**Hand-over after the visit to the packing hall**

The customer builds carton palletising lines and needs an empty-pallet stacker and dispenser to stand at the line's end. Today a man feeds pallets by hand. A fork truck should bring a stack, and the machine should hand out single pallets from the bottom. The same machine must also collect single pallets into a stack.

- **Pallets:** Euro pallets to EN 13698-1, 1200 x 800 x 144 mm, up to fifteen in a stack, 500 kg when damp.
- **Mating line:** pallets travel long way first, on roller tops 270 mm above the floor. The truck comes from the opposite end and needs at least 1,100 mm free width there, over the stack's full height.
- **Rate:** one pallet every 20 seconds or faster, in both directions.
- **Rough handling:** stacks arrive up to 50 mm off centre. The driver may shove one against the machine with 10 kN.
- **Space:** 2,400 mm long, 1,900 mm wide with controls, 3,200 mm high.
- **Failure:** loss of power or air must neither drop nor release a raised stack.
- **Service:** with no pallets in the machine, whatever lifts them must lock mechanically, and the drives must stay off while it is locked.
- **Site:** an unheated hall with damp, dust and splinters. There is 400 V three-phase and air at 6 bar. The machine stands inside the line's safety fence and takes its commands from the line's controller.

We expect forty a year. It is a middle-priced machine: cost matters, but a stopped line costs the customer more.

Our shop welds and machines conveyor equipment. Forty a year won't pay for press tools, moulds or patterns, and we make no electronics of our own.

## Design

## What fifteen damp pallets ask

The stack weighs 4.9 kN. I estimate 208 kg for the moving carriage and arms, so the lift carries 7 kN. A raised stack must clear the pallet leaving under it, and the truck's end must stay open to full height. The lift and its carriage therefore stand at the line end, and the pallets leave beneath them.

## Holding a stack from one end

| Choice | Alternative | Why it loses |
|---|---|---|
| Two cantilever arms on one rear carriage | Fixed fingers and a rising roller bed | Only 194 mm is left under 76 mm rollers, and some eleven rollers of 7.8 kg rise with the load |
| Arms slide sideways | Arms swing about their roots | Moving the rear finger 150 mm, 437 mm from the root, moves the front one 387 mm. The arm then stands 869 mm from the middle; the frame ends at 710 |
| Profile rails for the arms | Plain bushes | With a push 872 mm in front of guides 126 mm apart and friction of 0.15, 2 x 0.15 x 872 / 126 = 2.1. Above 1 they jam |
| Chain lift | Air cylinder | 7 kN at 6 bar needs a 122 mm bore with nothing in hand, and air holds three heights poorly |

The fingers enter the long sides by 70 mm, directly under the deck boards. A 150 mm stroke leaves them 80 mm clear when open, which covers a stack 50 mm off centre. The closed arm faces stand 804 mm apart and so centre the pallets.

To dispense, the carriage sets the stack down, opens, rises one pallet, closes on the second and lifts. That leaves 46 mm over the bottom pallet. Stacking runs the other way round.

## Arms and their rails

Each arm carries 2.45 kN. At the gusset's toe, 497 mm from the stack's centre, the moment is 1.22 kNm. The 120 x 80 x 5 beam sees about 21 MPa there, which is low because a weld ends at that point and the load repeats with every pallet. The front finger takes 1.35 kN. At its tip, 72 mm from the tab, that gives 32 MPa in the 80 x 15 section.

The rails lie 360 mm apart, so the load pulls each with 2.45 x 872 / 360 = 5.9 kN, or 3 kN per runner. The runners are rated at 26.5 kN.

Sliding a full stack to the middle takes 0.4 x 4.9 = 1.96 kN. That loads the runners more than the weight does: 1.96 x 872 / 126 / 2 = 6.8 kN each. An 80 mm cylinder with a 25 mm rod pulls 2.72 kN at 6 bar; a 63 mm one with a 20 mm rod pulls only 1.68. A double check valve traps the air in the cylinders if the supply fails.

## Lift

Two 12B-1 chains run over 28-tooth sprockets of 85 mm pitch radius.

- **Torque:** 7 kN x 0.085 m = 595 Nm. The 1.1 kW gearmotor gives 860 Nm at 11.3 rpm, or 100 mm/s.
- **Brake:** the load is 595 / 125 = 4.8 Nm at the motor. The spring-applied brake holds 16 Nm.
- **Shaft:** 595 Nm gives 33 MPa of shear in plain 45 mm C45 bar; the keyways and the chains' pull add to that, and must be included in a fatigue sum before release.
- **Guides:** the stack hangs 1,132 mm in front of the chains, and the guide rollers are 450 mm apart. Each takes 4.9 x 1,132 / 450 / 2 = 6.2 kN from the stack.

The carriage rests on each chain anchor through a jack screw, which levels it and shares the load. If the carriage catches while lowering, the anchors run on down their slots and slack switches stop the drive. Three inductive switches set the heights. Two limit switches open before the polyurethane buffers are reached.

## Backstop against the truck

Two 70 mm square uprights hang on two crossbars. A 10 kN push at their lowest straight point, 740 mm under the lower bar's middle, gives about 225 MPa in each upright. The lower crossbar takes 20.6 kN at two points, each 435 mm from its bolt, and sees about 250 MPa. With the stack 50 mm off centre, one upright takes 6.1 kN and sees about 275 MPa. Both are S355. Welded sleeves make up for the screw holes in the bars. The uprights' tops and toes lean back to lead pallets in.

At the truck's end a sill, a solid bar 50 mm deep and 40 high, lies across the front posts. Without it a pallet would drop off that end when dust blinds the photocell, and could hit someone. Its top stands 25 mm over the rollers, and a pallet's bottom boards are 22 thick. The pallet's openings are 100 mm high, which leaves 75 over the sill for forks of up to 50. A stack that comes in too low presses the sill against the posts: 10 kN in the middle of the 1,240 mm between them makes 3.1 kNm, or 186 MPa in S355. Four M6 screws hold it on. A stack drawn out too low with 10 kN bends the sill outward until its ends press on the posts, so the inner screw at each post takes more than 5 kN. A shove bends it the other way and pries at the outer screws. Both pulls are to be worked out, then tested in the posts' 3 mm walls.

## Rollers

Twenty bought rollers stand 103.2 mm apart, which is the pitch that loops of 26 links give on 13-tooth sprockets. The 0.37 kW gearmotor drives the last roller with 48 Nm at 69 rpm, so pallets run at 0.27 m/s. I estimate 30 Nm to start a full stack.

## Pieces for forty machines a year

Saw, laser, press brake, mill and lathe need no special tooling.

| Pieces | Material | Process | What it asks of the shape |
|---|---|---|---|
| Frame posts and rails | S235 tube 90 x 90 x 3 | Sawn, drilled, welded | Mitred top corners; rivet nuts for light fittings |
| Masts | S355 mast profile | Bought cut and drilled | Tracks stay free of paint |
| Crossbars, uprights | S355 tube | Sawn, drilled, welded | Welded-in sleeves and bosses |
| Sill | S355 bar 50 x 40 | Sawn, drilled | Counterbores hide the screw heads |
| Carriage tray | S235, 5 mm | Laser, folded | One plain channel with welded ends |
| Carriage side plates | S355, 15 mm | Laser, drilled | Windows save weight |
| Arm beams, roots, fingers | S355 | Sawn or laser, welded | Runner seats milled after welding |
| Head shaft | C45 | Turned, milled | One diameter, keyways in line |
| Chain anchors, lock pin | C45 | Laser; turned | Zinc plated |
| Bed sides | S235, 3 mm | Laser, folded | Open sections |
| Chain cover, chain cases, drive guard | Galvanised DX51D | Laser, folded | No painting |

Gearmotors, cylinders, rails, rollers, chains, bearings, valves and all electrical units are bought.

## Cables, air and the stop chain

The drive box hangs on the far top rail and holds two inverters, a safety relay and a fieldbus module. One trunk cable and one 8 mm hose hang in a loop to the carriage. The safety relay reads the stop button, fence, limit, slack and lock switches. It removes both inverters' torque and lets the brake close without help from the line's controller.

## Putting it together and reaching it later

1. Weld and paint the frame, with its masts.
2. Weld the carriage and arms, then mill the rail and runner seats.
3. Bring the carriage in from the side and drop the guide rollers down the masts.
4. Fit cylinders and arms. The lower rail lies on a shoulder; the upper one is tightened as the arm is run along it.
5. Fit the head shaft from the rear, then gearmotor and chains.
6. Slide in the finished bed, then add backstop, covers, box and cables.
7. Anchor the machine to the floor, then screw on the sill, which would bar the way to the bed and the drill.

The shaft's bearing plates are open to the rear, so it comes out whole. For service a 24.8 mm pin locks the carriage to the far mast, and a switch keeps the drives off unless the pin is out.

## Check against the brief

The model lacks the second lock asked for below, which holds up its release.

| Target | Verdict |
|---|---|
| 500 kg, fifteen pallets | Lift torque met, 595 Nm of 860, and the arms' static strength, about 32 MPa against 355; the fatigue of the arms' welds to be worked out for a life's count of pallets; the carriage and its welds to be tested, and the guide rollers' load, 6.2 kN from the stack alone, to be confirmed with the supplier |
| Rollers at 270 mm, long way first | Met; the exit is 175 mm high for a 144 mm pallet |
| 1,100 mm free at the truck's end | Met above the sill: 1,235 mm at the narrowest, with no beam across. Missed in the stack's lowest 25 mm, which the sill bars: the buyer must be asked whether the truck can lift stacks over it, on forks of up to 50 mm; if not, the sill must give way to another stop. Behind the entrance, the open fingers leave 960 mm for the 800 mm stack |
| 20 s a pallet, both ways | 400 mm of lift, 300 mm of arm travel and 1.2 m of rolling take 11.4 s; ramps and signals to be tested |
| 50 mm off centre | Met: 80 mm clear. The bottom pallet of a new stack is moved only by friction under the others, and could leave off centre, so the controller first closes the arms on it once, at the lowest height, which adds 3 s |
| 10 kN shove | Uprights, crossbars and sill met: about 275 MPa against 355 at the worst; the pulls on the sill's screws to be worked out; these screws, the crossbars' cleats and the frame's welds to be tested |
| 2,400 x 1,900 x 3,200 mm | Met: about 2,184 x 1,697 x 2,855 |
| Power or air lost | Brake met at 3.3 times the load; the arms' hold without air to be tested |
| Service lock | Met, at one height and on one side: the empty carriage's 2 kN gives the C45 pin about 4 MPa of shear and 12 of bending |
| Damp, dust and splinters | Sealed bearings, most steel coated or plated. Bare rails and chains would rust in damp air, so the arms' rails are bought chrome plated and the chains zinc-flake coated, their ratings to be confirmed with the supplier. Head shaft, lift and idler sprockets, drive pinion, guide rollers and mast tracks are bare and must be kept greased; to be tested. Frost isn't covered yet: the bought units' lowest temperatures and the dryness of the hall's compressed air must be established |
| 400 V, 6 bar, line's controller | Supplies met: the inverters and power supply are rated for 400 V, and at 6 bar a cylinder pulls 2.72 kN, where 1.96 is needed. The fieldbus module must suit the line's controller, whose protocol we have to ask for |
| Forty a year without special tooling | Met: all made pieces are sawn, laser-cut, folded, machined or welded |
| Middle price | Not costed; bought units and shop hours must be added up before release. The life of chains and guide rollers must be worked out too, since a stopped line costs more |

I accept these weak spots, but for the lock that the first one asks for:

- The lock holds the far side only, and only an empty machine. Whoever frees a pallet under a raised stack trusts the brake alone, so a safe hold for that work is missed: the near mast needs a lock with a switch too, which takes a larger sensor box and safety relay, and each lock must be worked out for the loaded carriage's 7 kN.
- The carrying chains run open, so the machine depends on the line's fence.
- The bed has no side guides. A photocell stops an incoming pallet and the arms centre it. If dust blinds the photocell, the pallet runs against the sill.
- Without an encoder, the lift knows only its switch heights.

design.py (build123d, millimetres) builds the pieces and their assembly, and ends with product, the parts list, where each made piece names the folder of its shop programs. Its other words: bodies: what moves as one, the first standing still; joins: how the copies of a body hold; joints: a tree, each at 0 in the pose drawn; stops: copies that meet at the end of a range; couples: gears, screws, belts and cables; followers: pushed along until they touch; cables: drawn only; order: each copy with the way it comes from, and how far; show: about six seconds of the product at work; stands: false if it is held, hung or bolted down; mounted: what a wall, door or bench holds; carries: the load of its use; yearly: how many are made in a year; spec: the ratings, loads, sizes and flows of such a product; drives: what moves each axis; tools: tool points with their payload. Part 1 of 5:

FILE: design.py
"""Stacker and dispenser for Euro pallets: a tube frame over a roller bed, with a chain lift and two sliding arms.

x runs from the front posts to the rear, y across the bed. Where there are two copies, the first is the near one (-y).
"""
import math
from collections import namedtuple
from functools import cache

from build123d import *


FRONT, REAR = (-1, 0, 0), (1, 0, 0)
NEAR, FAR = (0, -1, 0), (0, 1, 0)
DOWN, UP = (0, 0, -1), (0, 0, 1)
SIDES = (-1, 1)
PITCH = {4: 0.7, 6: 1, 8: 1.25, 10: 1.5, 12: 1.75, 14: 2, 16: 2}  # ISO 261, coarse
CLEAR = {4: 4.5, 6: 6.6, 8: 9, 10: 11, 12: 13.5, 16: 17.5}  # ISO 273, medium
HEX_HEAD = {6: (10, 4), 8: (13, 5.3), 10: (16, 6.4), 12: (18, 7.5), 14: (21, 8.8), 16: (24, 10), 20: (30, 12.5)}  # ISO 4017: across flats, height
CAP_HEAD = {4: (7, 3), 6: (10, 5), 10: (16, 8), 12: (18, 10)}  # ISO 4762: diameter, key
LOCK_NUT = {6: (5.2, 7), 8: (6.8, 9.2), 12: (10.8, 14.4), 16: (14.8, 19.6)}  # ISO 7040: height of the hexagon, and in all
WASHER = {8: (8.4, 16, 1.6), 10: (10.5, 20, 2), 12: (13, 24, 2.5), 14: (15, 28, 2.5)}  # ISO 7089
NUT_H = 10.8  # ISO 4032, M12
RivetNut = namedtuple("RivetNut", "hole head length thread")
RIVET_NUT = {4: RivetNut(6, 9, 9, 4.5), 6: RivetNut(9, 12, 12, 6.5)}  # countersunk, as set; they carry the threads in tube walls
CLINCH_HOLE, CLINCH_D, CLINCH_H, CLINCH_SHANK = 8.7, 11, 4, 0.9  # press nuts M6 in sheet
THICK_T, HEAVY_T, PLATE_T, LIGHT_T = 20, 15, 12, 10  # stock plate
CAP_T, COVER_T, THIN_T = 4, 2, 1.5  # stock sheet
EDGE_R, WINDOW_R = 6, 15  # corners of plates, and of the windows in them
EDGE_BREAK = 0.3  # on all cut edges that a hand meets
LEAD_IN = 1
VENT_D, VENT_AT = 5, 40  # in hollows that are welded shut

# Euro pallet, EN 13698-1
PALLET_L, PALLET_W, PALLET_H = 1200, 800, 144
BOARD_T, BOARD_WIDE, BOARD_NARROW = 22, 145, 100
PALLETS, PALLET_X = 6, 5
STACK_RISE = 190  # of the raised stack over the rollers

# Frame
FRAME_L, FRAME_W, FRAME_H = 1710, 1420, 1980
TUBE = 90
TUBE_WALL = 3
POST_X, POST_Y = (TUBE / 2, FRAME_L - TUBE / 2), (FRAME_W - TUBE) / 2
TOP_Z, MIDDLE_Z, LOW_Z = FRAME_H - TUBE / 2, 1240, 490  # the rails' middles
FOOT, FOOT_IN = 170, 25  # the foot plates reach in under the bed
FLOOR_BOLT_X, FLOOR_BOLT_Y, FLOOR_BOLT_D, FLOOR_STUD = 66, 25, 14, 30  # M12 floor anchors
CLAMP = (60, 38, 20)  # green pipe clamps
CLAMP_X, CLAMP_Z = (635, 1085, 1535), 1255
MAST_CLAMP, MAST_CLAMP_SEAT, MAST_CLAMP_Z = (28, 30, 26), 20, (1470, 1530, 1720)  # single ones on the far mast

# Backstop: two uprights on two crossbars, which are bolted by cleats to pads on the side rails
BAR_X, BAR_W, BAR_H = 1305, 50, 100
BAR_Z = tuple(z + TUBE / 2 + HEAVY_T for z in (MIDDLE_Z, TOP_Z))  # undersides
PAD_L, PAD_W, PAD_LAND = 130, 66, 10
CLEAT, CLEAT_T, CLEAT_BOLT = 60, 8, 38
UPRIGHT, UPRIGHT_Y, UPRIGHT_Z = 70, 230, (610, 2370)
BAR_WALL = 4  # in S355 the backstop bears a push of 13 kN at its foot
UPRIGHT_BOLTS = 50  # the uprights' M12 screws go in from the rear
SLEEVE_WALL, SLEEVE_BEVEL = 4, 27  # through sleeves that are welded into bevelled holes in both walls of the crossbars
BOSS_D, BOSS_HOLE, BOSS_TAP = 22, 22.2, 24  # their threads lie in bosses that are welded into the uprights
HORN_L, HORN_LEAN = 480, 6  # the tops lean back to lead a stack in
TOE_L, TOE_LEAN = 140, 15  # so do the lower ends, by 36, for a pallet that is lifted off the rollers

# Masts and guide rollers
MAST_W, MAST_H, MAST_WEB, MAST_FLANGE = 121.3, 41, 10.8, 21.3  # mast profile Standard 2, with a track of 78.7
MAST_X, MAST_Y, MAST_Z = FRAME_L - TUBE - MAST_W / 2, 303, 450
GUIDE_Z = (740, 1190)
GUIDE_D, GUIDE_B, GUIDE_STUD, GUIDE_AXIAL = 77.7, 23, 40, 26  # combined roller 4.456
GUIDE_PLATE, GUIDE_BOLTS, GUIDE_PLAY = 110, 80, 0.2  # the play is set at each axial roller's eccentric
LIFT = (-230, 70)  # from buffer to buffer; with the drive stalled on the upper ones, 30 stays free for fingers under the middle rails
FINGER_DROP = 10  # the fingers sink this far under the boards before the arms open
LOWEST = -STACK_RISE - FINGER_DROP

# Carriage: a folded tray that holds the arms' rails, on two side plates
TRAY_X, TRAY_Z = 1491, 850  # middle of its back
TRAY_W, TRAY_H, TRAY_D = 1376, 480, 105
TRAY_T, TRAY_R = 5, 6
TRAY_WINDOW, TRAY_WINDOW_Z = (60, 440), 180  # two lighten its back between the side plates, where it carries little
TRAY_FRONT, TRAY_BACK, TRAY_TOP = TRAY_X - TRAY_D, TRAY_X - TRAY_T, TRAY_Z + TRAY_H / 2
FASCIA_H, APRON_W = 125, 750  # the front covers: a band along the top, and an apron over the cylinders
APRON_SEAM = 0.5
COVER_Y, COVER_Z, PILLAR_STUD = 250, (210, 100, -100, -210), 10  # their pillars, about the tray's middle
CHEEK_Y, CHEEK_TOP = 265, 1435  # side plates
CHEEK_NOSE, CHEEK_REAR = 1450, 1615
CHEEK_OUT = CHEEK_Y + HEAVY_T
CHEEK_WINDOWS = ((MAST_X, 725, 44, 140), (1540, 860, 50, 90), (1555, 1020, 70, 180), (MAST_X, GUIDE_Z[1], 44, 60),
                 (1550, 1310, 100, 96))  # x, z, width and height; they lighten the plates
TAIL_X, TAIL_Z = 1688, 1275  # their tails meet the buffers
EAR_X, EAR_Z = (1693, 1725), (1170, 1360)  # and end in ears for the chain anchors
STILE = 40  # a post stiffens the front edge of each side plate, from the tray up
STILE_WALL = 3
YOKE_X, YOKE_W, YOKE_H = 1600, 60, 120  # cross member
YOKE_VENT_D, YOKE_VENT = 10, (-200, 1453)
YOKE_WALL, YOKE_LAND = 2, 5
WING_X, WING_W, WING_H, WING_TOP = 1468, 130, 185, 45  # gussets on the tray
STOP_D, STOP_T, STOP_Z = 80, 30, 755  # the arms' opening stops
BUFFER_X, BUFFER_Y, BUFFER_D, BUFFER_H = 1664, 262, 40, 30
BUFFER_SEAT, STRIKER = 44, 44

# Service lock: a pin that is pushed into the far mast's web, with the magazine empty
LOCK_Z, LOCK_KNOB = 1400, 50
KNOB_H, KNOB_THREAD = 46, 21  # DIN 319, M12
LOCK_PIN, LOCK_NOSE, LOCK_STEM, LOCK_STROKE = 24.8, 40, 16, 25
LOCK_STUD, LOCK_RELIEF = 19, (9.4, 3)  # its thread for the knob
LOCK_BORE, LOCK_HOLE = 25, 28  # in the sleeve and in the mast
LOCK_SLEEVE, LOCK_SLEEVE_L, LOCK_BOLTS, LOCK_TAP = 60, 50, 42, 18  # the sleeve carries the pin to within 3 of the web
LOCK_SWITCH_AT, DETENT_AT, DETENT_GROOVE = 10, 30, (3, 0.6)  # along the sleeve
DETENT_L, DETENT_BALL, DETENT_STROKE, DETENT_DROP = 18, 4.5, 1.5, 0.55  # ball plunger M8

# Profile rails 25 with flanged runners: two rails and four runners to an arm
RAIL_W, RAIL_H, RAIL_WAIST = 23, 22, 16.6
RAIL_L, RAIL_PITCH, RAIL_HOLES, RAIL_TAP = 382, 60, 7, 13
RAIL_Y, RAIL_GAP = 473, 360
RAIL_PLATE_H, RAIL_WINDOW = 400, (342, 320)  # a frame on the tray's back, whose seats are milled after welding
RAIL_SEAT, RAIL_SINK = 50, 3
RAIL_SEATS = ((RAIL_SEAT - RAIL_W - RAIL_GAP) / 2, RAIL_GAP / 2)  # the lower rail lies on a shoulder; the arm sets the upper one
RAIL_POINTS = [((k - (RAIL_HOLES - 1) / 2) * RAIL_PITCH, s * RAIL_GAP / 2) for s in SIDES for k in range(RAIL_HOLES)]
RAIL_X = TRAY_BACK - PLATE_T + RAIL_SINK
RUNNER_H, RUNNER_CLEAR = 36, 5.5  # its top and its underside, over the rail's seat
RUNNER_BODY, RUNNER_FLANGE = (84, 46), (58, 70, 14)
RUNNER_HOLE, RUNNER_SCREWS, RUNNER_GAP = 6.8, (45, 57), 126
RUNNER_SEAT, RUNNER_SINK, RUNNER_TAP = 80, 1, 13  # on the arm's root

# Arms: a box beam on an upright root plate
ARM_X, ARM_Y, ARM_Z = 255, 442, 645  # tip
ARM_W, ARM_H = 80, 120
ROOT_Y, ROOT_W, ROOT_H, RIB_W = 302, 190, 430, 32
ROOT_CLAMPS = (136, 120)  # holes for the screws that hold the arm for milling
ARM_WALL, ARM_STROKE = 5, 150  # open, the fingers clear the pallets by 80 a side
ROOT_X = RAIL_X - RUNNER_H + RUNNER_SINK - THICK_T
GUSSET_L, GUSSET_H, GUSSET_TOP, GUSSET_TOE = 320, 185, 40, 8
TAB_X = (ARM_X + ARM_W / 2, 985)
TAB_WALL = 4
FINGER_W, FINGER_IN = 100, 70  # width, and how far it enters the pallet
FINGER_CORNER, FINGER_BEVEL = 15, 4
FINGER_L = ARM_Y - PALLET_W / 2 + FINGER_IN
ROD_LUG_X, ROD_LUG_Z = (1412, 1472), (735, 925)
ROOT_RELIEF = 26  # in the root's edge behind each of the lug's threads, where drill and tap run out
STOP_Y = ROOT_Y + ARM_STROKE + STOP_D / 2

# Air cylinders ISO 15552, 80 x 150, and their valves. Each pulls 2720 N; sliding a full stack to the middle takes 1960
CYL_BORE, CYL_E, CYL_L, CYL_CAP = 80, 94, 128 + ARM_STROKE, 43  # bore; side and length of the body; length of a cap
CYL_TG, CYL_BG = 72, 16  # the caps' bolt square and thread depth
CYL_COLLAR, CYL_NOSE = 45, 34
CYL_ROD, CYL_WH = 25, 46  # the rod, and how far its shoulder stands out
CYL_KK, CYL_PITCH, CYL_AM = 20, 1.5, 40  # the rod's thread
PORT_D, PORT_PITCH = 16.66, 1.337  # G3/8
CYL_STEP = 50  # one cylinder lies this far over the tray's middle, the other under it
CYL_PLATE_CORNER = 10
COUPLING_L, COUPLING_D, COUPLING_STUD, ROD_NUT_H = 79, 55, 19, 10
CYL_X, CYL_Y = (TRAY_FRONT + TRAY_BACK) / 2, ROOT_Y - THICK_T - COUPLING_L - ROD_NUT_H - CYL_WH  # the front cap's face
PORTS = (-CYL_CAP / 2, CYL_CAP / 2 - CYL_L)
REEDS, REED_L = (-CYL_CAP - 20, CYL_CAP + 20 - CYL_L), 28  # magnetic switches
ELBOW_H, ELBOW_L = 18, 30  # flow controls
GROMMET_HOLE, GROMMET_BORE, GROMMET_D, GROMMET_BEAD = 20, 15, 25, 21.5
WAY_Z = CYL_STEP + CYL_E / 2 + ELBOW_H
WAYS = [(s * (CYL_Y + z), s * WAY_Z) for s in SIDES for z in (*PORTS, -CYL_L / 2)]  # for hoses and leads, about the tray's middle
VALVE, VALVE_AT = (87, 35, 22), (-50, 790)
VALVE_SCREWS, VALVE_OUTLET, VALVE_COIL = 60, 14, 72
CHECK_L, CHECK_Z = 72, 910  # the double check valve, over the valve

# Chain lift
Chain = namedtuple("Chain", "pitch roller inner outer plate pin height tooth teeth tips")
LIFT_CHAIN = Chain(19.05, 12.07, 11.68, 15.62, 1.8, 5.72, 16.13, 11.1, 28, 178)  # ISO 606 12B-1
LIFT_LINKS = 178
LIFT_R = LIFT_CHAIN.pitch / 2 / math.sin(math.pi / LIFT_CHAIN.teeth)
HEAD_X, HEAD_Y, HEAD_Z = 1822, (-307, 683), 1990  # head shaft
HEAD_D, HEAD_TAP = 45, 32
SHOULDER_D, SHOULDER_L, SHOULDER_THREAD, SHOULDER_HEAD = 12, 16, 16, (18, 8)  # ISO 7379, M10
CHAIN_X, CHAIN_Y = HEAD_X - LIFT_R, CHEEK_Y - SHOULDER_L / 2  # the runs that carry the carriage, inboard of its side plates
IDLER_Z = HEAD_Z - (LIFT_LINKS - LIFT_CHAIN.teeth) / 2 * LIFT_CHAIN.pitch
ANCHOR_LINKS = range(34, 43)  # an anchor takes the place of these links, counted down from the head shaft
ANCHOR_H = len(ANCHOR_LINKS) * LIFT_CHAIN.pitch
ANCHOR_Z = HEAD_Z - ANCHOR_LINKS[0] * LIFT_CHAIN.pitch - ANCHOR_H / 2
ANCHOR_L, ANCHOR_EYE, ANCHOR_PIN = 46, 10, 6
ANCHOR_SLOT_X, ANCHOR_SLOT, ANCHOR_BOLTS = -28, 12.5, (-64, -14)  # about the anchor's middle
LOST_MOTION = 45  # if the carriage is held up, the anchors run on down their slots
SLACK_AT, SLACK_GAP = (ANCHOR_SLOT_X, ANCHOR_H / 2 - 12), 1  # and leave the slack switches after 12
JACK_LUG, JACK_EDGE, JACK_X, JACK_TRIM = (30, 40), 14, ANCHOR_SLOT_X, 5  # the carriage rests on each anchor by a jack screw, which levels it and shares the load
JACK_WELD = 6  # leg of the fillet under a jack or tension lug; the lug is tapped through it
SPROCKET_HUB, SPROCKET_L = 78, 50
KEY_B, KEY_H, KEY_DEEP, KEY_TOP = 14, 9, 5.5, 26.3  # DIN 6885
SPROCKET_KEY, GEAR_KEY = 50, 100  # lengths
SPROCKET_KEY_Y, GEAR_KEY_Y = CHAIN_Y + 19, 625
BRACKET_Y = 222  # inner faces of the idler brackets
BRACKET_OUT = BRACKET_Y + PLATE_T  # their outer faces, and the bearing plates'
BEARING_Y = (HEAVY_T - BRACKET_OUT, BRACKET_OUT - HEAVY_T, 535)
BEARING_PLATE, BEARING_SLOT, BEARING_HOOK = 150, 52, (50, 10)
HOOK_PLAY, HOOK_R = 1, 4  # of the cross rail between a bearing plate's hooks, and the radius at their roots
IDLER_SLOT, IDLER_B, IDLER_RING = 20, 18, 28
IDLER_SPACER_D, IDLER_SPACER_BORE = 40, 16.5
IDLER_SPACER_L = CHAIN_Y - IDLER_B / 2 - BRACKET_OUT
BRACKET_TOP, BRACKET_RIM = 78, 40  # over the idler's middle, and round it
TENSION_Y = BRACKET_Y - 8  # the tension screws bear on the inner spacers
GEAR_BOX, GEAR_Y, GEAR_DROP = (190, 140, 270), 645, 40
GEAR_QUILL, GEAR_BOLTS, GEAR_WEB = 65, 84, 8
LIFT_MOTOR = (176, 390)  # diameter, and length with brake and fan
MOTOR_BOX = (96, 56, 104)  # terminal box
TORQUE_Z, TORQUE_EYE, TORQUE_HUB = 1810, 72, 150  # torque arm
TORQUE_BUSH, TORQUE_BUSH_L, TORQUE_GRIP = 44, 22, 0.8
TORQUE_PIN, TORQUE_COLLAR = 20, 32
TORQUE_Y = GEAR_Y + GEAR_BOX[1] / 2
TORQUE_PIN_L = TORQUE_Y + TORQUE_BUSH_L - FRAME_W / 2

# Chain guards: each chain's return run goes down a slim square tube, and the near tube has a green clamp
GUARD, GUARD_X, GUARD_CLAMP_Z = 30, HEAD_X + LIFT_R, 1722
GUARD_WALL, GUARD_END = 2, 72  # the tube ends this far from each sprocket's middle
GUARD_LUG, GUARD_LAND = (50, 22), 12  # it is screwed on by a lug at each end
GUARD_LUG_T, GUARD_SCREW = CHAIN_Y - GUARD / 2 - BRACKET_OUT, (LIFT_R, 56)
SHROUD_R, SHROUD_T, SHROUD_SLOT = 96, 3, 84  # a plate on each end covers the sprocket's outer side
SHROUD_SKIRT, SHROUD_TAIL, SHROUD_ROOT = 70, 50, 30

# Flange bearing units UCF209
UCF_A = 137  # side of the flange
UCF_W = 106  # hub diameter at the flange
UCF_E = 105  # bolt spacing
UCF_HOLE = 16  # bolt hole
UCF_G = 18  # flange thickness
UCF_HUB = 38  # height of the housing
UCF_I = 22  # height of the bearing's middle
UCF_BORE = 45  # shaft diameter
UCF_SEAT = 85  # ball seat of the insert
UCF_B = 49.2  # inner ring's length
UCF_SHORT = 19  # inner ring from the middle to its short end
UCF_BO = 22  # insert's outer ring width
UCF_RIM = 56.8  # inner ring's outside
UCF_GRUB = 8  # two grub screws, 120 degrees apart
UCF_KEY = 4  # hexagon key for them
UCF_END = 8  # grub screws from the long end

# Roller bed
BED_X, BED_Y, BED_T = (10, 2130), 565, 3  # side members
BED_TOP, BED_FOOT, BED_LIP, BED_BOLT_Y = 266, 47, 35, 593
BED_IN, BED_L = BED_Y - BED_T, BED_X[1] - BED_X[0]
END_TOP, END_LIP, END_W, END_RELIEF = 245, 44, 1000, 6  # end plate
END_BOLT_Y, END_BOLT_Z = (-510, -170, 170, 510), 48
HOOD_TOP, HOOD_W, HOOD_H = 279, 60, 31  # chain cover
HOOD_SCREW_X, HOOD_SCREW_Z = (150, 770, 1390, 2010), 257
BED_CHAIN = Chain(15.875, 10.16, 9.65, 13.28, 1.6, 5.08, 14.7, 9.1, 13, 73)  # ISO 606 10B-1
LOOP_LINKS, DRIVE_LINKS, LANES = 26, 32, (544, 522)  # the loops lie in two lanes by turns
ROLLERS, FIRST_ROLLER = 20, 100
ROLLER_D, ROLLER_TOP, ROLLER_Y = 76, 270, (-525, 501)
ROLLER_STEP = (LOOP_LINKS - BED_CHAIN.teeth) / 2 * BED_CHAIN.pitch
ROLLER_X, ROLLER_Z = [FIRST_ROLLER + k * ROLLER_STEP for k in range(ROLLERS)], ROLLER_TOP - ROLLER_D / 2
STACK_Z = ROLLER_TOP + STACK_RISE
FINGER_Z = STACK_Z + PALLET_H - BOARD_T

# Sill: a bar across the front posts stops a pallet that overruns, and a stack that comes in too low
SILL_W, SILL_H, SILL_RISE = 50, 40, 25  # forks pass over it in the pallet's openings
SILL_Z = ROLLER_TOP + SILL_RISE - SILL_H / 2
SILL_SCREWS, SILL_SEAT = 50, 15  # two to a post, with their heads sunk
SILL_Y = [s * POST_Y + u * SILL_SCREWS / 2 for s in SIDES for u in SIDES]

# Inside the rollers and under them
ROLLER_WALL, ROLLER_FLOAT = 2.5, 0.5
AXLE_D, AXLE_COLLAR, AXLE_TAP = 17, 24, 25
HUB_L, HUB_FLANGE, NECK_D = 14, 3, 48.5
HUB_Y, HEAD_FACE = ROLLER_Y[0] - HUB_FLANGE, 551  # outer faces of hub and sprocket head
EYE, BED_EYE_X = (50, 50, 18), (ROLLER_X[8] + ROLLER_X[9]) / 2
TIES = ((BED_X[0], 1), (BED_EYE_X + EYE[2] / 2, 1), (1925, -1))  # each web's x, and the way that its legs look
TIE_Z, TIE_H, TIE_W, TIE_WALL = 70, 80, 40, 4
TIE_END, TIE_BOLT = (50, 100), (25, 20)
CASE_Y, CASE_Z, CASE_FOOT = 507, (180, 276), 152  # chain case: its inner wall, floor and top, and the flange's lower edge
CASE_END, CASE_SKIRT, CASE_SLOT = 1940, 150, 56  # behind the floor's end, the wall comes down to the motor plate
CASE_SEAMS, CASE_GAP = [ROLLER_X[k] + ROLLER_STEP / 2 for k in (5, 12)], 1  # it is made in three lengths, which meet between rollers
CASE_SPANS = {"Front chain case": (BED_X[0], CASE_SEAMS[0] - CASE_GAP), "Chain case": (CASE_SEAMS[0], CASE_SEAMS[1] - CASE_GAP), "Rear chain case": (CASE_SEAMS[1], CASE_END)}
CASE_SCREW_IN, CASE_SCREW_Z = 40, 164  # from each end of a length
SHIELD_Z, SHIELD_W, SHIELD_LEGS = (18, 185), 80, (208, 58)  # drive guard
SHIELD_X = BED_X[1] + 1.5 * COVER_T
SHIELD_SCREWS = [(2115, 50), (1955, 168)]
STAY_X, STAY_Z, STAY_L = SHIELD_SCREWS[0][0], SHIELD_SCREWS[1][1], CASE_Y + SHIELD_W - BED_Y - COVER_T  # a pillar ties the chain case's end to the guard
DRIVE_LEAN = 4 * 360 / BED_CHAIN.teeth - 90  # of the drive chain from upright: four teeth round from the loops
DRIVE_WAY = Vector(-math.sin(math.radians(DRIVE_LEAN)), 0, -math.cos(math.radians(DRIVE_LEAN)))
DRIVE_X, _, DRIVE_Z = Vector(ROLLER_X[-1], 0, ROLLER_Z) + DRIVE_WAY * (DRIVE_LINKS - BED_CHAIN.teeth) / 2 * BED_CHAIN.pitch
DRIVE_Y, DRIVE_BOX, BED_MOTOR = 480, (120, 130), (138, 210)  # gear motor: flange face, gearbox, motor
DRIVE_BOLTS, DRIVE_SLOT, DRIVE_MOUTH = 80, 10, 34
DRIVE_WINDOW = 114  # in the far bed side, for the motor's bolts
DRIVE_D, DRIVE_L = 20, 50  # its shaft
DRIVE_KEY, DRIVE_KEY_DEEP, DRIVE_KEY_Y = (28, 6, 6), 3.5, 512  # DIN 6885
PINION_HUB, PINION_L = 47, 30

# Drive box, and the sensor box on the near rear post
BOX_X, BOX_Y, BOX_Z = 1340, FRAME_W / 2, 1790
BOX_W, BOX_D = 380, 210
EXIT_BLOCK_Y, EXIT_BLOCK_Z = -688, 580

# Sensors and air supply
FLAG_X, FLAG_Z, FLAG = 1644, 1400, (24, 16)  # on the carriage; from either side its edge trips a height switch 8 before the carriage stands
HEIGHTS = [(FLAG_X, FLAG_Z + h) for h in (0, LOWEST + PALLET_H, LOWEST)]  # raised, second pallet, lowest
SWITCH_X, SWITCH_Y, SWITCH_Z = 1657, 308, (1090, 1440)  # their plate
SWITCH_W, SWITCH_SLOT = 74, 16
PROX_D, PROX_L, PROX_NUT = 12, 50, 6  # inductive switches M12 x 1
HEIGHT_NOSE = 20  # 2 from the flag
SLACK_NOSE = CHEEK_OUT - CHAIN_Y - HEAVY_T / 2 - SLACK_GAP
LOCK_SWITCH_NOSE = (LOCK_SLEEVE - LOCK_BORE) / 2 - 0.5  # it sees the lock pin only while that is drawn back
CAM_X, CAM_Z, CAM_FLAT, CAM_H, CAM_RAMP = 1676, 1355, 50, 10, 30  # on the carriage, for the limit switches
OVERTRAVEL, CAM_LEAD = (LOWEST - 10, 30), 4  # they open 20 and 40 before the buffers, with the roller this far short of the flat
LIMITS = [(CAM_X, CAM_Z + h + s * (CAM_FLAT / 2 + CAM_LEAD)) for h, s in zip(OVERTRAVEL, SIDES)]
LIMIT_BODY, LIMIT_NOSE, LIMIT_STEM = (16, 30, 50), 11, 8
LIMIT_ROLLER, LIMIT_REACH, LIMIT_STROKE = 10, 21, 5
EYE_SCREWS, EYE_Y = 36, 650
EYE_Z = (330, 475, 810)  # bottom pallet, second pallet, low stack
BED_EYE_Z = TIE_Z + 20
STOP_EYE_X, STOP_EYE_D, STOP_EYE_L = 22, 18, 80  # in the far front post: it stops an incoming pallet
EXIT_EYE_Z = ROLLER_TOP + PALLET_H - BOARD_T / 2  # on the deck board, which runs the pallet's whole length
BLOCK_W, BLOCK_H, BLOCK_END = 34, 18, 20  # sensor boxes
SOCKET_STEP, SOCKET_ROW, SOCKET_H = 26, 9, 14
FRONT_BLOCK_Z, MAST_BLOCK_Z, LIMIT_BLOCK_Z, CARRIAGE_BLOCK = 1020, 1320, 1630, (185, 810)
AIR_Z, AIR_W, AIR_H, AIR_D = 1150, 150, 50, 56  # air service unit
AIR_SCREWS = ((-31, -40), (31, -40))
SADDLE, SADDLE_WAY = (70, 14, 15), 18  # cable saddles
INNER_SADDLE_Z, OUTER_SADDLE_Z = (1440, 1040, 700), (1400, 800, 200)
RAIL_SADDLE_Y = (-150, 450)  # on the top cross rail
EARTH_COLLAR, EARTH_SEAT, EARTH_STUD = 14, 3, 12  # earthing studs M6
EARTH_LUG_T, EARTH_LUG_L, EARTH_BARREL = 1.5, 24, 7
FRAME_EARTH, BED_EARTH = (POST_X[1] + 20, 1440), (1780, 160)
LOOP_Z, CHEEK_SADDLE = 1020, (1580, 880)  # the ends of the loop that hangs to the carriage

# In and behind the drive box
BOX_T, LID_T, LID_SCREWS = 1.5, 2, 356
BOX_RIM, LID_LUG, LID_POST, LID_TAP = 10, 24, 10, 12
GASKET_T, GASKET_GAP = 3, 2  # the lid's posts leave the foam squeezed by a third
LID_Y = BOX_Y + BOX_D + GASKET_GAP + LID_T
BOX_BOLT_X, BOX_BOLT_Z, BOX_WASHER = 155, 22, (6.2, 22, 3)
BOX_EARTH, LID_EARTH = (-20, 130), (0, -100)
DIN_W, DIN_H, DIN_L = 35, 7.5, 354  # top-hat rails EN 60715
DIN_Z, DIN_SCREWS, DIN_POST = (45, -100), 342, 12
Module = namedtuple("Module", "x rail size")
MODULES = {
    "Lift inverter": Module(126, 0, (72, 144, 130)),
    "Bed inverter": Module(52, 0, (72, 144, 130)),
    "Circuit breaker": Module(-13, 0, (54, 86, 70)),
    "Power supply": Module(-66, 0, (48, 124, 120)),
    "Safety contactor": Module(-115, 0, (45, 58, 58)),
    "Safety relay": Module(-151, 0, (23, 100, 114)),
    "Brake contactor": Module(-138, 1, (45, 58, 58)),
    "Remote module": Module(-66, 1, (84, 64, 70)),
    "Terminal row": Module(70, 1, (180, 50, 58)),
}
GLAND_D, GLAND_PITCH, GLAND_BORE, GLAND_H = 20, 1.5, 12, 26
GLAND_X, GLAND_Y, EARTH_GLAND, LIMIT_GLAND = (140, 100, 60, 20, -20, -60), 50, (120, 120), (80, 120)
GLAND_POINTS = [(x, GLAND_Y) for x in GLAND_X] + [EARTH_GLAND, LIMIT_GLAND]
GLAND_HOLE, GLAND_NUT = 20.5, (24, 3.5)
BED_GLAND_X = (1840, 1560)  # for the bed motor
INLET_AT, INLET = (-125, 120), (43, 93, 29)  # heavy-duty connector, size 10B
INLET_CUT, INLET_INSERT, INLET_SCREWS = (35, 65), (34, 57, 14), (32, 83)
PANEL_D, PANEL_PITCH, PANEL_HOLE = 22, 1.5, 22.3  # IEC 60947-5-1
STOP_AT, ISOLATOR_AT, RESET_AT, CONTACTS_L = (100, -100), (-100, -100), (100, 0), 44
FAN_AT, FAN_D, FAN_DEEP = (135, -110), 76, 28
OUTLET_AT, LOUVRE, LOUVRE_CUT = (-90, 105), 116, 92

# Sawn stock, along z: section, length between the cuts' middles, and the mitres at start and end
Stock = namedtuple("Stock", "kind w h wall length mitres", defaults=((0, 0),))
FRAME_TUBE = ("box", TUBE, TUBE, TUBE_WALL)
STOCK = {
    "Near front post": Stock(*FRAME_TUBE, TOP_Z - PLATE_T, (0, -45)),
    "Far front post": Stock(*FRAME_TUBE, TOP_Z - PLATE_T, (0, -45)),
    "Near rear post": Stock(*FRAME_TUBE, TOP_Z - PLATE_T, (0, 45)),
    "Far rear post": Stock(*FRAME_TUBE, TOP_Z - PLATE_T, (0, 45)),
    "Near top rail": Stock(*FRAME_TUBE, FRAME_L - TUBE, (-45, 45)),
    "Far top rail": Stock(*FRAME_TUBE, FRAME_L - TUBE, (-45, 45)),
    "Middle rail": Stock(*FRAME_TUBE, FRAME_L - 2 * TUBE),
    "Cross rail": Stock(*FRAME_TUBE, FRAME_W - 2 * TUBE),
    "Crossbar": Stock("box", BAR_W, BAR_H, BAR_WALL, FRAME_W - 2 * CAP_T),
    "Crossbar sleeve": Stock("tube", BOSS_D, 0, SLEEVE_WALL, BAR_W),
    "Crossbar cleat": Stock("angle", CLEAT, CLEAT, CLEAT_T, CLEAT),
    "Upright": Stock("box", UPRIGHT, UPRIGHT, TUBE_WALL, UPRIGHT_Z[1] - UPRIGHT_Z[0], (TOE_LEAN / 2, -HORN_LEAN / 2)),
    "Upright horn": Stock("box", UPRIGHT, UPRIGHT, TUBE_WALL, HORN_L, (HORN_LEAN / 2, 0)),
    "Upright toe": Stock("box", UPRIGHT, UPRIGHT, TUBE_WALL, TOE_L, (TOE_LEAN / 2, 0)),
    "Upright boss": Stock("round", BOSS_D, 0, 0, UPRIGHT - TUBE_WALL),
    "Carriage post": Stock("box", STILE, STILE, STILE_WALL, CHEEK_TOP - CAP_T - TRAY_TOP),
    "Chain guard": Stock("box", GUARD, GUARD, GUARD_WALL, HEAD_Z - IDLER_Z - 2 * GUARD_END),
    "Cross member": Stock("box", YOKE_W, YOKE_H, YOKE_WALL, 2 * CHEEK_Y),
    "Arm beam": Stock("box", ARM_W, ARM_H, ARM_WALL, ROOT_X - ARM_X - CAP_T),
    "Arm tab": Stock("box", ARM_W, ARM_W, TAB_WALL, ARM_Z - FINGER_Z),
    "Lock sleeve": Stock("rect", LOCK_SLEEVE, LOCK_SLEEVE, 0, LOCK_SLEEVE_L),
    "Sill": Stock("rect", SILL_W, SILL_H, 0, FRAME_W),
    "Head shaft": Stock("round", HEAD_D, 0, 0, HEAD_Y[1] - HEAD_Y[0]),
    "Bed tie": Stock("channel", TIE_H, TIE_W, TIE_WALL, 2 * (BED_IN - LIGHT_T)),
}
KEYWAYS = [(y - HEAD_Y[0], length) for y, length in ((-SPROCKET_KEY_Y, SPROCKET_KEY), (SPROCKET_KEY_Y, SPROCKET_KEY), (GEAR_KEY_Y, GEAR_KEY))]

# Folded sheet, along z: thickness, inner radius, and the corners of the section's middle line
Fold = namedtuple("Fold", "t r path")
TRAY_HALF = (TRAY_H - TRAY_T) / 2
CASE_W = BED_IN - CASE_Y - THIN_T
SOLE_Z = PLATE_T + BED_T / 2
FOLDS = {
    "Carriage tray": Fold(TRAY_T, TRAY_R, [(-TRAY_D, -TRAY_HALF), (-TRAY_T / 2, -TRAY_HALF), (-TRAY_T / 2, TRAY_HALF), (-TRAY_D, TRAY_HALF)]),
    **dict.fromkeys(CASE_SPANS, Fold(THIN_T, THIN_T, [(0, CASE_Z[1]), (0, CASE_Z[0]), (CASE_W, CASE_Z[0]), (CASE_W, CASE_FOOT)])),
    "Near bed side": Fold(BED_T, BED_T, [(-BED_FOOT - BED_T / 2, SOLE_Z), (0, SOLE_Z), (0, BED_TOP - BED_T / 2), (BED_LIP - BED_T / 2, BED_TOP - BED_T / 2)]),
    "Far bed side": Fold(BED_T, BED_T, [(0, ROLLER_TOP), (0, SOLE_Z), (BED_FOOT + BED_T / 2, SOLE_Z)]),
    "Bed end plate": Fold(BED_T, BED_T, [(END_LIP - BED_T / 2, END_TOP - BED_T / 2), (0, END_TOP - BED_T / 2), (0, PLATE_T)]),
    "Drive guard": Fold(COVER_T, COVER_T, [(-SHIELD_LEGS[0], 0), (0, 0), (0, -SHIELD_W), (-SHIELD_LEGS[1], -SHIELD_W)]),
    "Chain cover": Fold(COVER_T, COVER_T, [(0, HOOD_TOP - HOOD_H), (0, HOOD_TOP - COVER_T / 2), (-HOOD_W, HOOD_TOP - COVER_T / 2)]),
}

# Drilled holes, in each piece's own coordinates; a pitch makes them tapped, and a sink countersunk
Drilled = namedtuple("Drilled", "at along d depth pitch blind sink", defaults=(0,))


def plain(d, depth, along, points):
    return [Drilled(at, along, d, depth, 0, False) for at in points]


def tapped(d, depth, along, points, pitch=None, blind=False):
    return [Drilled(at, along, d, depth, pitch or PITCH[d], blind) for at in points]


def nut_seats(d, wall, along, points):
    """For rivet nuts with that thread."""
    return [Drilled(at, along, RIVET_NUT[d].hole, wall, 0, False, RIVET_NUT[d].head) for at in points]


def square(side, other=None):
    return [(a * side / 2, b * (other or side) / 2) for a in SIDES for b in SIDES]


def block_screws(ports):
    return [s * (ports / 4 * SOCKET_STEP + BLOCK_END / 2) for s in SIDES]


def post_seats(d, face, points):
    """Holes in the face of a post that looks that way, at (across, height over the floor)."""
    fx, fy, _ = face
    return nut_seats(d, TUBE_WALL, (-fx, -fy, 0), [(fx * TUBE / 2 + abs(fy) * u, fy * TUBE / 2 + abs(fx) * u, z - PLATE_T) for u, z in points])


VALVE_POINTS = [(VALVE_AT[0] + s * VALVE_SCREWS / 2, z) for z in (VALVE_AT[1], CHECK_Z) for s in SIDES]
COVER_POINTS = [(s * COVER_Y, z) for z in COVER_Z for s in SIDES]
SILL_POINTS = [(-SILL_W / 2, 0, FRAME_W / 2 - y) for y in SILL_Y]
SILL_SEATS = post_seats(6, FRONT, [(s * SILL_SCREWS / 2, SILL_Z) for s in SIDES])
RAIL_SCREWS = [(s * RAIL_Y + u, v) for s in SIDES for u, v in RAIL_POINTS]
RUNNER_POINTS = [(y + u, z + v) for y, z in square(RUNNER_GAP, RAIL_GAP) for u, v in square(*RUNNER_SCREWS)]
UPRIGHT_BOLT_Z = [z + BAR_H / 2 + s * UPRIGHT_BOLTS / 2 for z in BAR_Z for s in SIDES]
HOOD_SCREWS = [(x, HOOD_SCREW_Z) for x in HOOD_SCREW_X] + SHIELD_SCREWS
CASE_SCREWS = [(x, CASE_SCREW_Z) for front, rear in CASE_SPANS.values() for x in (front + CASE_SCREW_IN, rear - CASE_SCREW_IN)]
BOX_BOLTS = [(BOX_X + a * BOX_BOLT_X, TOP_Z + b * BOX_BOLT_Z) for a in SIDES for b in SIDES]
HOLES = {
    "Foot plate": tapped(10, PLATE_T, DOWN, [(0, BED_BOLT_Y - POST_Y, PLATE_T)]),
    "Far front post": post_seats(4, REAR, [(EYE_Y - POST_Y, z + s * EYE_SCREWS / 2) for z in EYE_Z for s in SIDES] + [(0, FRONT_BLOCK_Z + v) for v in block_screws(4)])
    + tapped(STOP_EYE_D, TUBE_WALL, FAR, [(STOP_EYE_X - POST_X[0], -TUBE / 2, EYE_Z[0] - PLATE_T)], 1)
    + plain(STOP_EYE_D, TUBE_WALL, NEAR, [(STOP_EYE_X - POST_X[0], TUBE / 2, EYE_Z[0] - PLATE_T)]) + SILL_SEATS,
    "Near front post": SILL_SEATS,
    "Sill": plain(CLEAR[6], SILL_W, REAR, SILL_POINTS) + plain(CAP_HEAD[6][0] + 1, SILL_W - SILL_SEAT, REAR, SILL_POINTS),
    "Near rear post": post_seats(4, REAR, [(POST_Y - EYE_Y, EXIT_EYE_Z + s * EYE_SCREWS / 2) for s in SIDES] + [(EXIT_BLOCK_Y + POST_Y, EXIT_BLOCK_Z + v) for v in block_screws(4)]),
    "Far rear post": post_seats(4, NEAR, [(0, z + v) for z, ports in ((MAST_BLOCK_Z, 8), (LIMIT_BLOCK_Z, 4)) for v in block_screws(ports)])
    + post_seats(6, NEAR, [(0, z) for z in INNER_SADDLE_Z]) + post_seats(6, FAR, [(0, z) for z in OUTER_SADDLE_Z])
    + post_seats(6, REAR, [(u, AIR_Z + v) for u, v in AIR_SCREWS]),
    "Far top rail": nut_seats(6, TUBE_WALL, FAR, [(z - TOP_Z, -TUBE / 2, x - POST_X[0]) for x, z in BOX_BOLTS]),
    "Middle rail": nut_seats(6, TUBE_WALL, NEAR, [(CLAMP_Z - MIDDLE_Z, TUBE / 2, x - TUBE) for x in CLAMP_X]),
    "Cross rail": nut_seats(6, TUBE_WALL, NEAR, [(0, TUBE / 2, POST_Y - TUBE / 2 - y) for y in RAIL_SADDLE_Y]),
    "Cross member": plain(YOKE_VENT_D, YOKE_WALL, REAR, [(-YOKE_W / 2, YOKE_VENT[1] - CHEEK_TOP - YOKE_H / 2, CHEEK_Y - YOKE_VENT[0])]),
    "Arm beam": plain(VENT_D, ARM_WALL, FAR, [(0, -ARM_H / 2, x - ARM_X - CAP_T) for x in (*TAB_X, ROOT_X - VENT_AT)]),
    "Arm root": tapped(6, RUNNER_TAP, DOWN, [(u, v, THICK_T - RUNNER_SINK) for u, v in RUNNER_POINTS], blind=True)
    + plain(CLEAR[6], THICK_T, DOWN, [(u, v, THICK_T) for u, v in square(*ROOT_CLAMPS)]),
    "Mast": plain(LOCK_HOLE, MAST_WEB, FAR, [(0, 0, LOCK_Z - MAST_Z)])
    + tapped(6, 12, FRONT, [(MAST_W / 2, MAST_CLAMP[0] / 2, z - MAST_Z) for z in MAST_CLAMP_Z], blind=True),
    "Rail pad": tapped(12, HEAVY_T, DOWN, [(BAR_W + CLEAT_BOLT, 0, HEAVY_T)]),
    "Bearing plate": tapped(14, HEAVY_T, DOWN, [(u, v, HEAVY_T) for u, v in square(UCF_E)]) + plain(CLEAR[6], HEAVY_T, DOWN, [(GUARD_SCREW[0], -GUARD_SCREW[1], HEAVY_T)]),
    "Idler bracket": plain(CLEAR[6], PLATE_T, DOWN, [(*GUARD_SCREW, PLATE_T)]),
    "Buffer plate": tapped(8, THICK_T, DOWN, [(0, 0, THICK_T)]),
    "Torque pin": tapped(10, TORQUE_PIN_L, DOWN, [(0, 0, TORQUE_PIN_L)]),
    "Crossbar": [Drilled((face * BAR_W / 2, u, FRAME_W / 2 - CAP_T + v), (-face, 0, 0), BOSS_HOLE, BAR_WALL, 0, False, SLEEVE_BEVEL)
                 for face in SIDES for u, v in square(UPRIGHT_BOLTS, 2 * UPRIGHT_Y)]
    + plain(VENT_D, BAR_WALL, FAR, [(0, -BAR_H / 2, VENT_AT)]),
    "Crossbar cleat": plain(CLEAR[12], CLEAT_T, FAR, [(CLEAT_BOLT, 0, CLEAT / 2)]),
    "Upright": plain(BOSS_HOLE, TUBE_WALL, FRONT, [(UPRIGHT / 2, 0, z - UPRIGHT_Z[0]) for z in UPRIGHT_BOLT_Z]),
    "Upright boss": tapped(12, BOSS_TAP, UP, [(0, 0, 0)], blind=True),
    "Carriage tray": tapped(4, TRAY_T, FRONT, [(0, z - TRAY_Z, -y) for y, z in VALVE_POINTS + [(CARRIAGE_BLOCK[0], CARRIAGE_BLOCK[1] + v) for v in block_screws(8)]])
    + tapped(6, TRAY_T, FRONT, [(0, z, y) for y, z in COVER_POINTS]) + plain(CLEAR[6], TRAY_T, REAR, [(-TRAY_T, z, y) for y, z in RAIL_SCREWS]),
    "Rail plate": plain(CLEAR[6], PLATE_T - RAIL_SINK, DOWN, [(u, v, PLATE_T - RAIL_SINK) for u, v in RAIL_POINTS]),
    "Carriage end": tapped(6, 12, REAR, [(0, COVER_Z[0], PLATE_T / 2)], blind=True),
    "Side plate": plain(CLEAR[12], HEAVY_T, DOWN, [(u, z - TRAY_Z + v, HEAVY_T) for z in GUIDE_Z for u, v in square(GUIDE_BOLTS)])
    + tapped(10, HEAVY_T, DOWN, [(CHAIN_X + ANCHOR_SLOT_X - MAST_X, ANCHOR_Z + v - TRAY_Z, HEAVY_T) for v in ANCHOR_BOLTS])
    + tapped(PROX_D, HEAVY_T, DOWN, [(CHAIN_X + SLACK_AT[0] - MAST_X, ANCHOR_Z + SLACK_AT[1] - TRAY_Z, HEAVY_T)], 1)
    + tapped(6, HEAVY_T, DOWN, [(CHEEK_SADDLE[0] - MAST_X, CHEEK_SADDLE[1] - TRAY_Z, HEAVY_T)])
    + plain(CLEAR[LOCK_STEM], HEAVY_T, DOWN, [(0, LOCK_Z - TRAY_Z, HEAVY_T)])
    + plain(CLEAR[8], HEAVY_T, DOWN, [(u, LOCK_Z - TRAY_Z + v, HEAVY_T) for u, v in square(LOCK_BOLTS)]),
    "Lock sleeve": plain(LOCK_BORE, LOCK_SLEEVE_L, UP, [(0, 0, 0)]) + tapped(8, LOCK_TAP, UP, [(u, v, 0) for u, v in square(LOCK_BOLTS)], blind=True)
    + tapped(PROX_D, LOCK_SLEEVE / 3, REAR, [(-LOCK_SLEEVE / 2, 0, LOCK_SWITCH_AT)], 1) + tapped(8, LOCK_SLEEVE / 3, FAR, [(0, -LOCK_SLEEVE / 2, DETENT_AT)]),
    "Chain anchor": plain(ANCHOR_PIN, HEAVY_T, DOWN, [(0, s * ANCHOR_H / 2, HEAVY_T) for s in SIDES]),
    "Guard lug": tapped(6, GUARD_LUG_T, DOWN, [(0, 0, GUARD_LUG_T)]),
    "Jack lug": tapped(12, THICK_T, DOWN, [(0, 0, THICK_T)]),
    "Rod lug": tapped(CYL_KK, THICK_T, DOWN, [(0, s * CYL_STEP, THICK_T) for s in SIDES], CYL_PITCH),
    "Head shaft": tapped(16, HEAD_TAP, DOWN, [(0, 0, HEAD_Y[1] - HEAD_Y[0])], blind=True),
    "Bed tie": plain(CLEAR[8], TIE_WALL, FAR, [(END_BOLT_Z - TIE_Z, 0, BED_IN - LIGHT_T + y) for y in END_BOLT_Y])
    + tapped(4, TIE_WALL, FAR, [(BED_EYE_Z - TIE_Z, 0, BED_IN - LIGHT_T + s * EYE_SCREWS / 2) for s in SIDES]),
    "Tie end": tapped(10, LIGHT_T, DOWN, [(TIE_BOLT[0], s * TIE_BOLT[1], LIGHT_T) for s in SIDES]),
    "Far bed side": plain(CLINCH_HOLE, BED_T, FRONT, [(BED_T / 2, z, x - BED_X[0]) for x, z in HOOD_SCREWS]),
    **{name: plain(CLINCH_HOLE, THIN_T, FRONT, [(CASE_W + THIN_T / 2, z, x - front) for x, z in CASE_SCREWS if front < x < rear]) for name, (front, rear) in CASE_SPANS.items()},
}
HOLES["Rear chain case"] += plain(CLINCH_HOLE, THIN_T, REAR, [(-THIN_T / 2, STAY_Z, STAY_X - CASE_SEAMS[1])])
PILOT_PITCHES = 3  # a blind hole is drilled this much deeper than its thread

# Standard screws: standard, thread, length. Those without a lock nut go in with medium-strength threadlocker.
SCREWS = {
    "Cleat bolt": ("ISO4017", 12, 25), "Guide bolt": ("ISO4017", 12, 30), "Stop bolt": ("ISO4017", 12, 55), "Sleeve bolt": ("ISO4017", 8, 30),
    "Jack screw": ("ISO4017", 12, 60), "Tension screw": ("ISO4017", 12, 100),
    "Bearing bolt": ("ISO4017", 14, 35), "Idler bolt": ("ISO4017", 16, 80), "Shaft bolt": ("ISO4017", 16, 35),
    "Torque arm bolt": ("ISO4017", 10, 25), "Axle bolt": ("ISO4017", 12, 25), "Tie bolt": ("ISO4017", 10, 16), "Bed bolt": ("ISO4017", 10, 16),
    "End plate bolt": ("ISO4017", 8, 20), "Motor bolt": ("ISO4017", 8, 25), "Torque pin bolt": ("ISO4017", 10, 20),
    "Cylinder screw": ("ISO4762", 10, 25), "Slide screw": ("ISO4762", 6, 25), "Cover screw": ("ISO4762", 6, 12), "Guard screw": ("ISO4762", 6, 20),
    "Chain cover screw": ("ISO4762", 6, 10), "Clamp screw": ("ISO4762", 6, 30), "Saddle screw": ("ISO4762", 6, 30), "Air unit screw": ("ISO4762", 6, 20),
    "Sill screw": ("ISO4762", 6, 30), "Box screw": ("ISO4762", 6, 20), "Lid screw": ("ISO4762", 6, 12), "Sensor screw": ("ISO4762", 4, 30), "Valve screw": ("ISO4762", 4, 30),
    "Upright screw": ("ISO4762", 12, 70), "Rail screw": ("ISO4762", 4, 10), "Inlet screw": ("ISO4762", 4, 10), "Tray screw": ("ISO4762", 4, 25),
    "Sprocket set screw": ("ISO4026", 8, 12), "Pinion set screw": ("ISO4026", 6, 10),
}


# ---------------------------------------------------------------- features that many pieces share

ON_BASE = (Align.CENTER, Align.CENTER, Align.MIN)


def place(at, z=UP, x=None):
    return Location(Plane(origin=at, x_dir=x or (UP if z[0] else REAR), z_dir=z))


def standing(x, y, z, t, side):
    """A plate t thick, upright along the bed, from y outward on that side."""
    return place((x, y + t if side > 0 else -y, z), NEAR)


def across(x, y, z, side, toward=REAR):
    """At y on that side, with its own z pointing outward."""
    return place((x, side * y, z), (0, side, 0), toward)


def boss(d, length, at=(0, 0, 0), along=UP, mode=Mode.ADD):
    with Locations(place(at, along)):
        Cylinder(d / 2, length, align=ON_BASE, mode=mode)


def bore(d, length, at=(0, 0, 0), along=UP):
    boss(d, length, at, along, Mode.SUBTRACT)


def block(size, at=(0, 0, 0), mode=Mode.ADD):
    with Locations(at):
        Box(*size, align=ON_BASE, mode=mode)


def drill(name):
    for hole in HOLES.get(name, []):
        bore(hole.d, hole.depth, hole.at, hole.along)
        if hole.sink:
            with Locations(place(hole.at, hole.along)):
                Cone(hole.sink / 2, hole.d / 2, (hole.sink - hole.d) / 2, align=ON_BASE, mode=Mode.SUBTRACT)
        if hole.blind:
            bore(hole.d - hole.pitch, hole.depth + PILOT_PITCHES * hole.pitch, hole.at, hole.along)


def hexagon(flats, z=0):
    with BuildSketch(Plane.XY.offset(z)) as sketch:
        RegularPolygon(flats / 2, 6, major_radius=False)
    return sketch.sketch


def sawn(name):
    kind, w, h, wall, length, mitres = STOCK[name]
    with BuildPart() as bar:
        with BuildSketch(Plane.XY.offset(-w)):
            if kind == "box":
                RectangleRounded(w, h, 2 * wall)
                RectangleRounded(w - 2 * wall, h - 2 * wall, wall, mode=Mode.SUBTRACT)
            elif kind == "channel":
                Rectangle(w, h, align=(Align.CENTER, Align.MIN))
                with Locations((0, wall)):
                    Rectangle(w - 2 * wall, h, align=(Align.CENTER, Align.MIN), mode=Mode.SUBTRACT)
            elif kind == "angle":
                Rectangle(w, h, align=Align.MIN)
                with Locations((wall, wall)):
                    Rectangle(w, h, align=Align.MIN, mode=Mode.SUBTRACT)
            elif kind == "rect":
                Rectangle(w, h)
            else:
                Circle(w / 2)
                if wall:
                    Circle(w / 2 - wall, mode=Mode.SUBTRACT)
        extrude(amount=length + 2 * w)
        for z, mitre, keep in zip((0, length), mitres, (Keep.TOP, Keep.BOTTOM)):
            split(bisect_by=Plane((0, 0, z), z_dir=(-math.tan(math.radians(mitre)), 0, 1)), keep=keep)
        drill(name)
    return bar.part


def chamfer_ends(shaft, size):
    ends = shaft.edges().filter_by(GeomType.CIRCLE).group_by(Axis.Z)
    chamfer([ends[k].sort_by(SortBy.RADIUS)[-1] for k in (0, -1)], size)


def folded_section(name):
    t, r, path = FOLDS[name]
    with BuildSketch() as section:
        with BuildLine():
            FilletPolyline(*path, radius=r + t / 2)
        trace(line_width=t)
    return section.sketch


def tube_cap(name):
    with BuildPart() as cap:
        with BuildSketch():
            RectangleRounded(STOCK[name].w, STOCK[name].h, 2 * STOCK[name].wall)
        extrude(amount=CAP_T)
    return cap.part


def ring(inside, outside, length):
    with BuildPart() as part:
        boss(outside, length)
        bore(inside, length)
    return part.part


# ---------------------------------------------------------------- frame and backstop

def make_foot_plate():
    with BuildPart() as plate:
        with BuildSketch():
            with Locations((0, -FOOT_IN)):
                RectangleRounded(FOOT, FOOT, EDGE_R)
            with Locations(*[(s * FLOOR_BOLT_X, FLOOR_BOLT_Y) for s in SIDES]):
                Circle(FLOOR_BOLT_D / 2, mode=Mode.SUBTRACT)
        extrude(amount=PLATE_T)
        drill("Foot plate")
    return plate.part


def make_floor_anchor():
    """With its washer and nut, down to the floor's face."""
    _, washer, under = WASHER[12]
    with BuildPart() as anchor:
        boss(12, FLOOR_STUD)
        chamfer(anchor.edges().group_by(Axis.Z)[-1], LEAD_IN)
        boss(washer, under, (0, 0, PLATE_T))
        extrude(hexagon(HEX_HEAD[12][0], PLATE_T + under), NUT_H)
    return anchor.part


def make_near_front_post():
    return sawn("Near front post")


def make_far_front_post():
    return sawn("Far front post")


def make_near_rear_post():
    return sawn("Near rear post")


def make_far_rear_post():
    return sawn("Far rear post")


def make_near_top_rail():
    return sawn("Near top rail")


def make_far_top_rail():
    return sawn("Far top rail")


def make_middle_rail():
    return sawn("Middle rail")


def make_cross_rail():
    return sawn("Cross rail")

def make_mast():
    """Its tracks are masked when the frame is coated."""
    with BuildPart() as mast:
        with BuildSketch() as section:
            Rectangle(MAST_W, MAST_H, align=(Align.CENTER, Align.MIN))
            with Locations((0, MAST_WEB)):
                Rectangle(MAST_W - 2 * MAST_FLANGE, MAST_H, align=(Align.CENTER, Align.MIN), mode=Mode.SUBTRACT)
            fillet(section.vertices().filter_by(lambda v: abs(v.X) < MAST_W / 2 - 1), 3)
        extrude(amount=FRAME_H - MAST_Z)
        drill("Mast")
    return mast.part


def make_rail_pad():
    """Drill and tap go on through the side rail's wall, where the hole is not drawn."""
    with BuildPart() as pad:
        with BuildSketch():
            with Locations((PAD_L / 2 - PAD_LAND, 0)):
                RectangleRounded(PAD_L, PAD_W, EDGE_R)
        extrude(amount=HEAVY_T)
        drill("Rail pad")
    return pad.part


def make_bearing_plate():
    """Hooks over and under the top cross rail, and is welded all round; the slot lets the whole head shaft in from the rear."""
    root, half, reach = FRAME_L - HEAD_X, BEARING_PLATE / 2, GUARD_SCREW[0] + GUARD_LAND
    rail, tip, hook = FRAME_H - HEAD_Z, root - BEARING_HOOK[0], BEARING_HOOK[1]
    under = rail - TUBE - HOOK_PLAY
    with BuildPart() as plate:
        with BuildSketch() as outline:
            Polygon((root + hook, under - hook), (-half, -half), (reach, -half), (reach, 0), (half, 0), (half, half), (-half, half),
                    (tip, rail + hook), (tip, rail), (root, rail), (root, under), (tip, under), (tip, under - hook), align=None)
            fillet(outline.vertices().filter_by(lambda v: v.X > root + 1), EDGE_R)
            fillet(outline.vertices().filter_by(lambda v: abs(v.X - root) < 1), HOOK_R)
            with Locations((half, 0)):
                SlotCenterToCenter(2 * half, BEARING_SLOT, mode=Mode.SUBTRACT)
        extrude(amount=HEAVY_T)
        drill("Bearing plate")
    return plate.part


def make_idler_bracket():
    """A screw in a lug on its top pushes the idler down the slot, to tension the chain."""
    root, reach, top = FRAME_L - HEAD_X, GUARD_SCREW[0] + GUARD_LAND, BRACKET_TOP
    low, high = (LOW_Z + s * (TUBE / 2 - EDGE_R) - IDLER_Z for s in SIDES)
    with BuildPart() as plate:
        with BuildSketch() as outline:
            Polygon((root, low), (BRACKET_RIM, -BRACKET_RIM), (reach, BRACKET_RIM), (reach, top), (-BRACKET_RIM, top), (root, high), align=None)
            fillet(outline.vertices().filter_by(lambda v: v.X > root + 1), EDGE_R)
            SlotCenterToCenter(IDLER_SLOT, CLEAR[16], rotation=90, mode=Mode.SUBTRACT)
        extrude(amount=PLATE_T)
        drill("Idler bracket")
    return plate.part


def make_jack_lug():
    with BuildPart() as lug:
        with BuildSketch():
            with Locations((0, JACK_EDGE - JACK_LUG[1] / 2)):
                RectangleRounded(*JACK_LUG, EDGE_R / 2)
        extrude(amount=THICK_T)
        drill("Jack lug")
    return lug.part
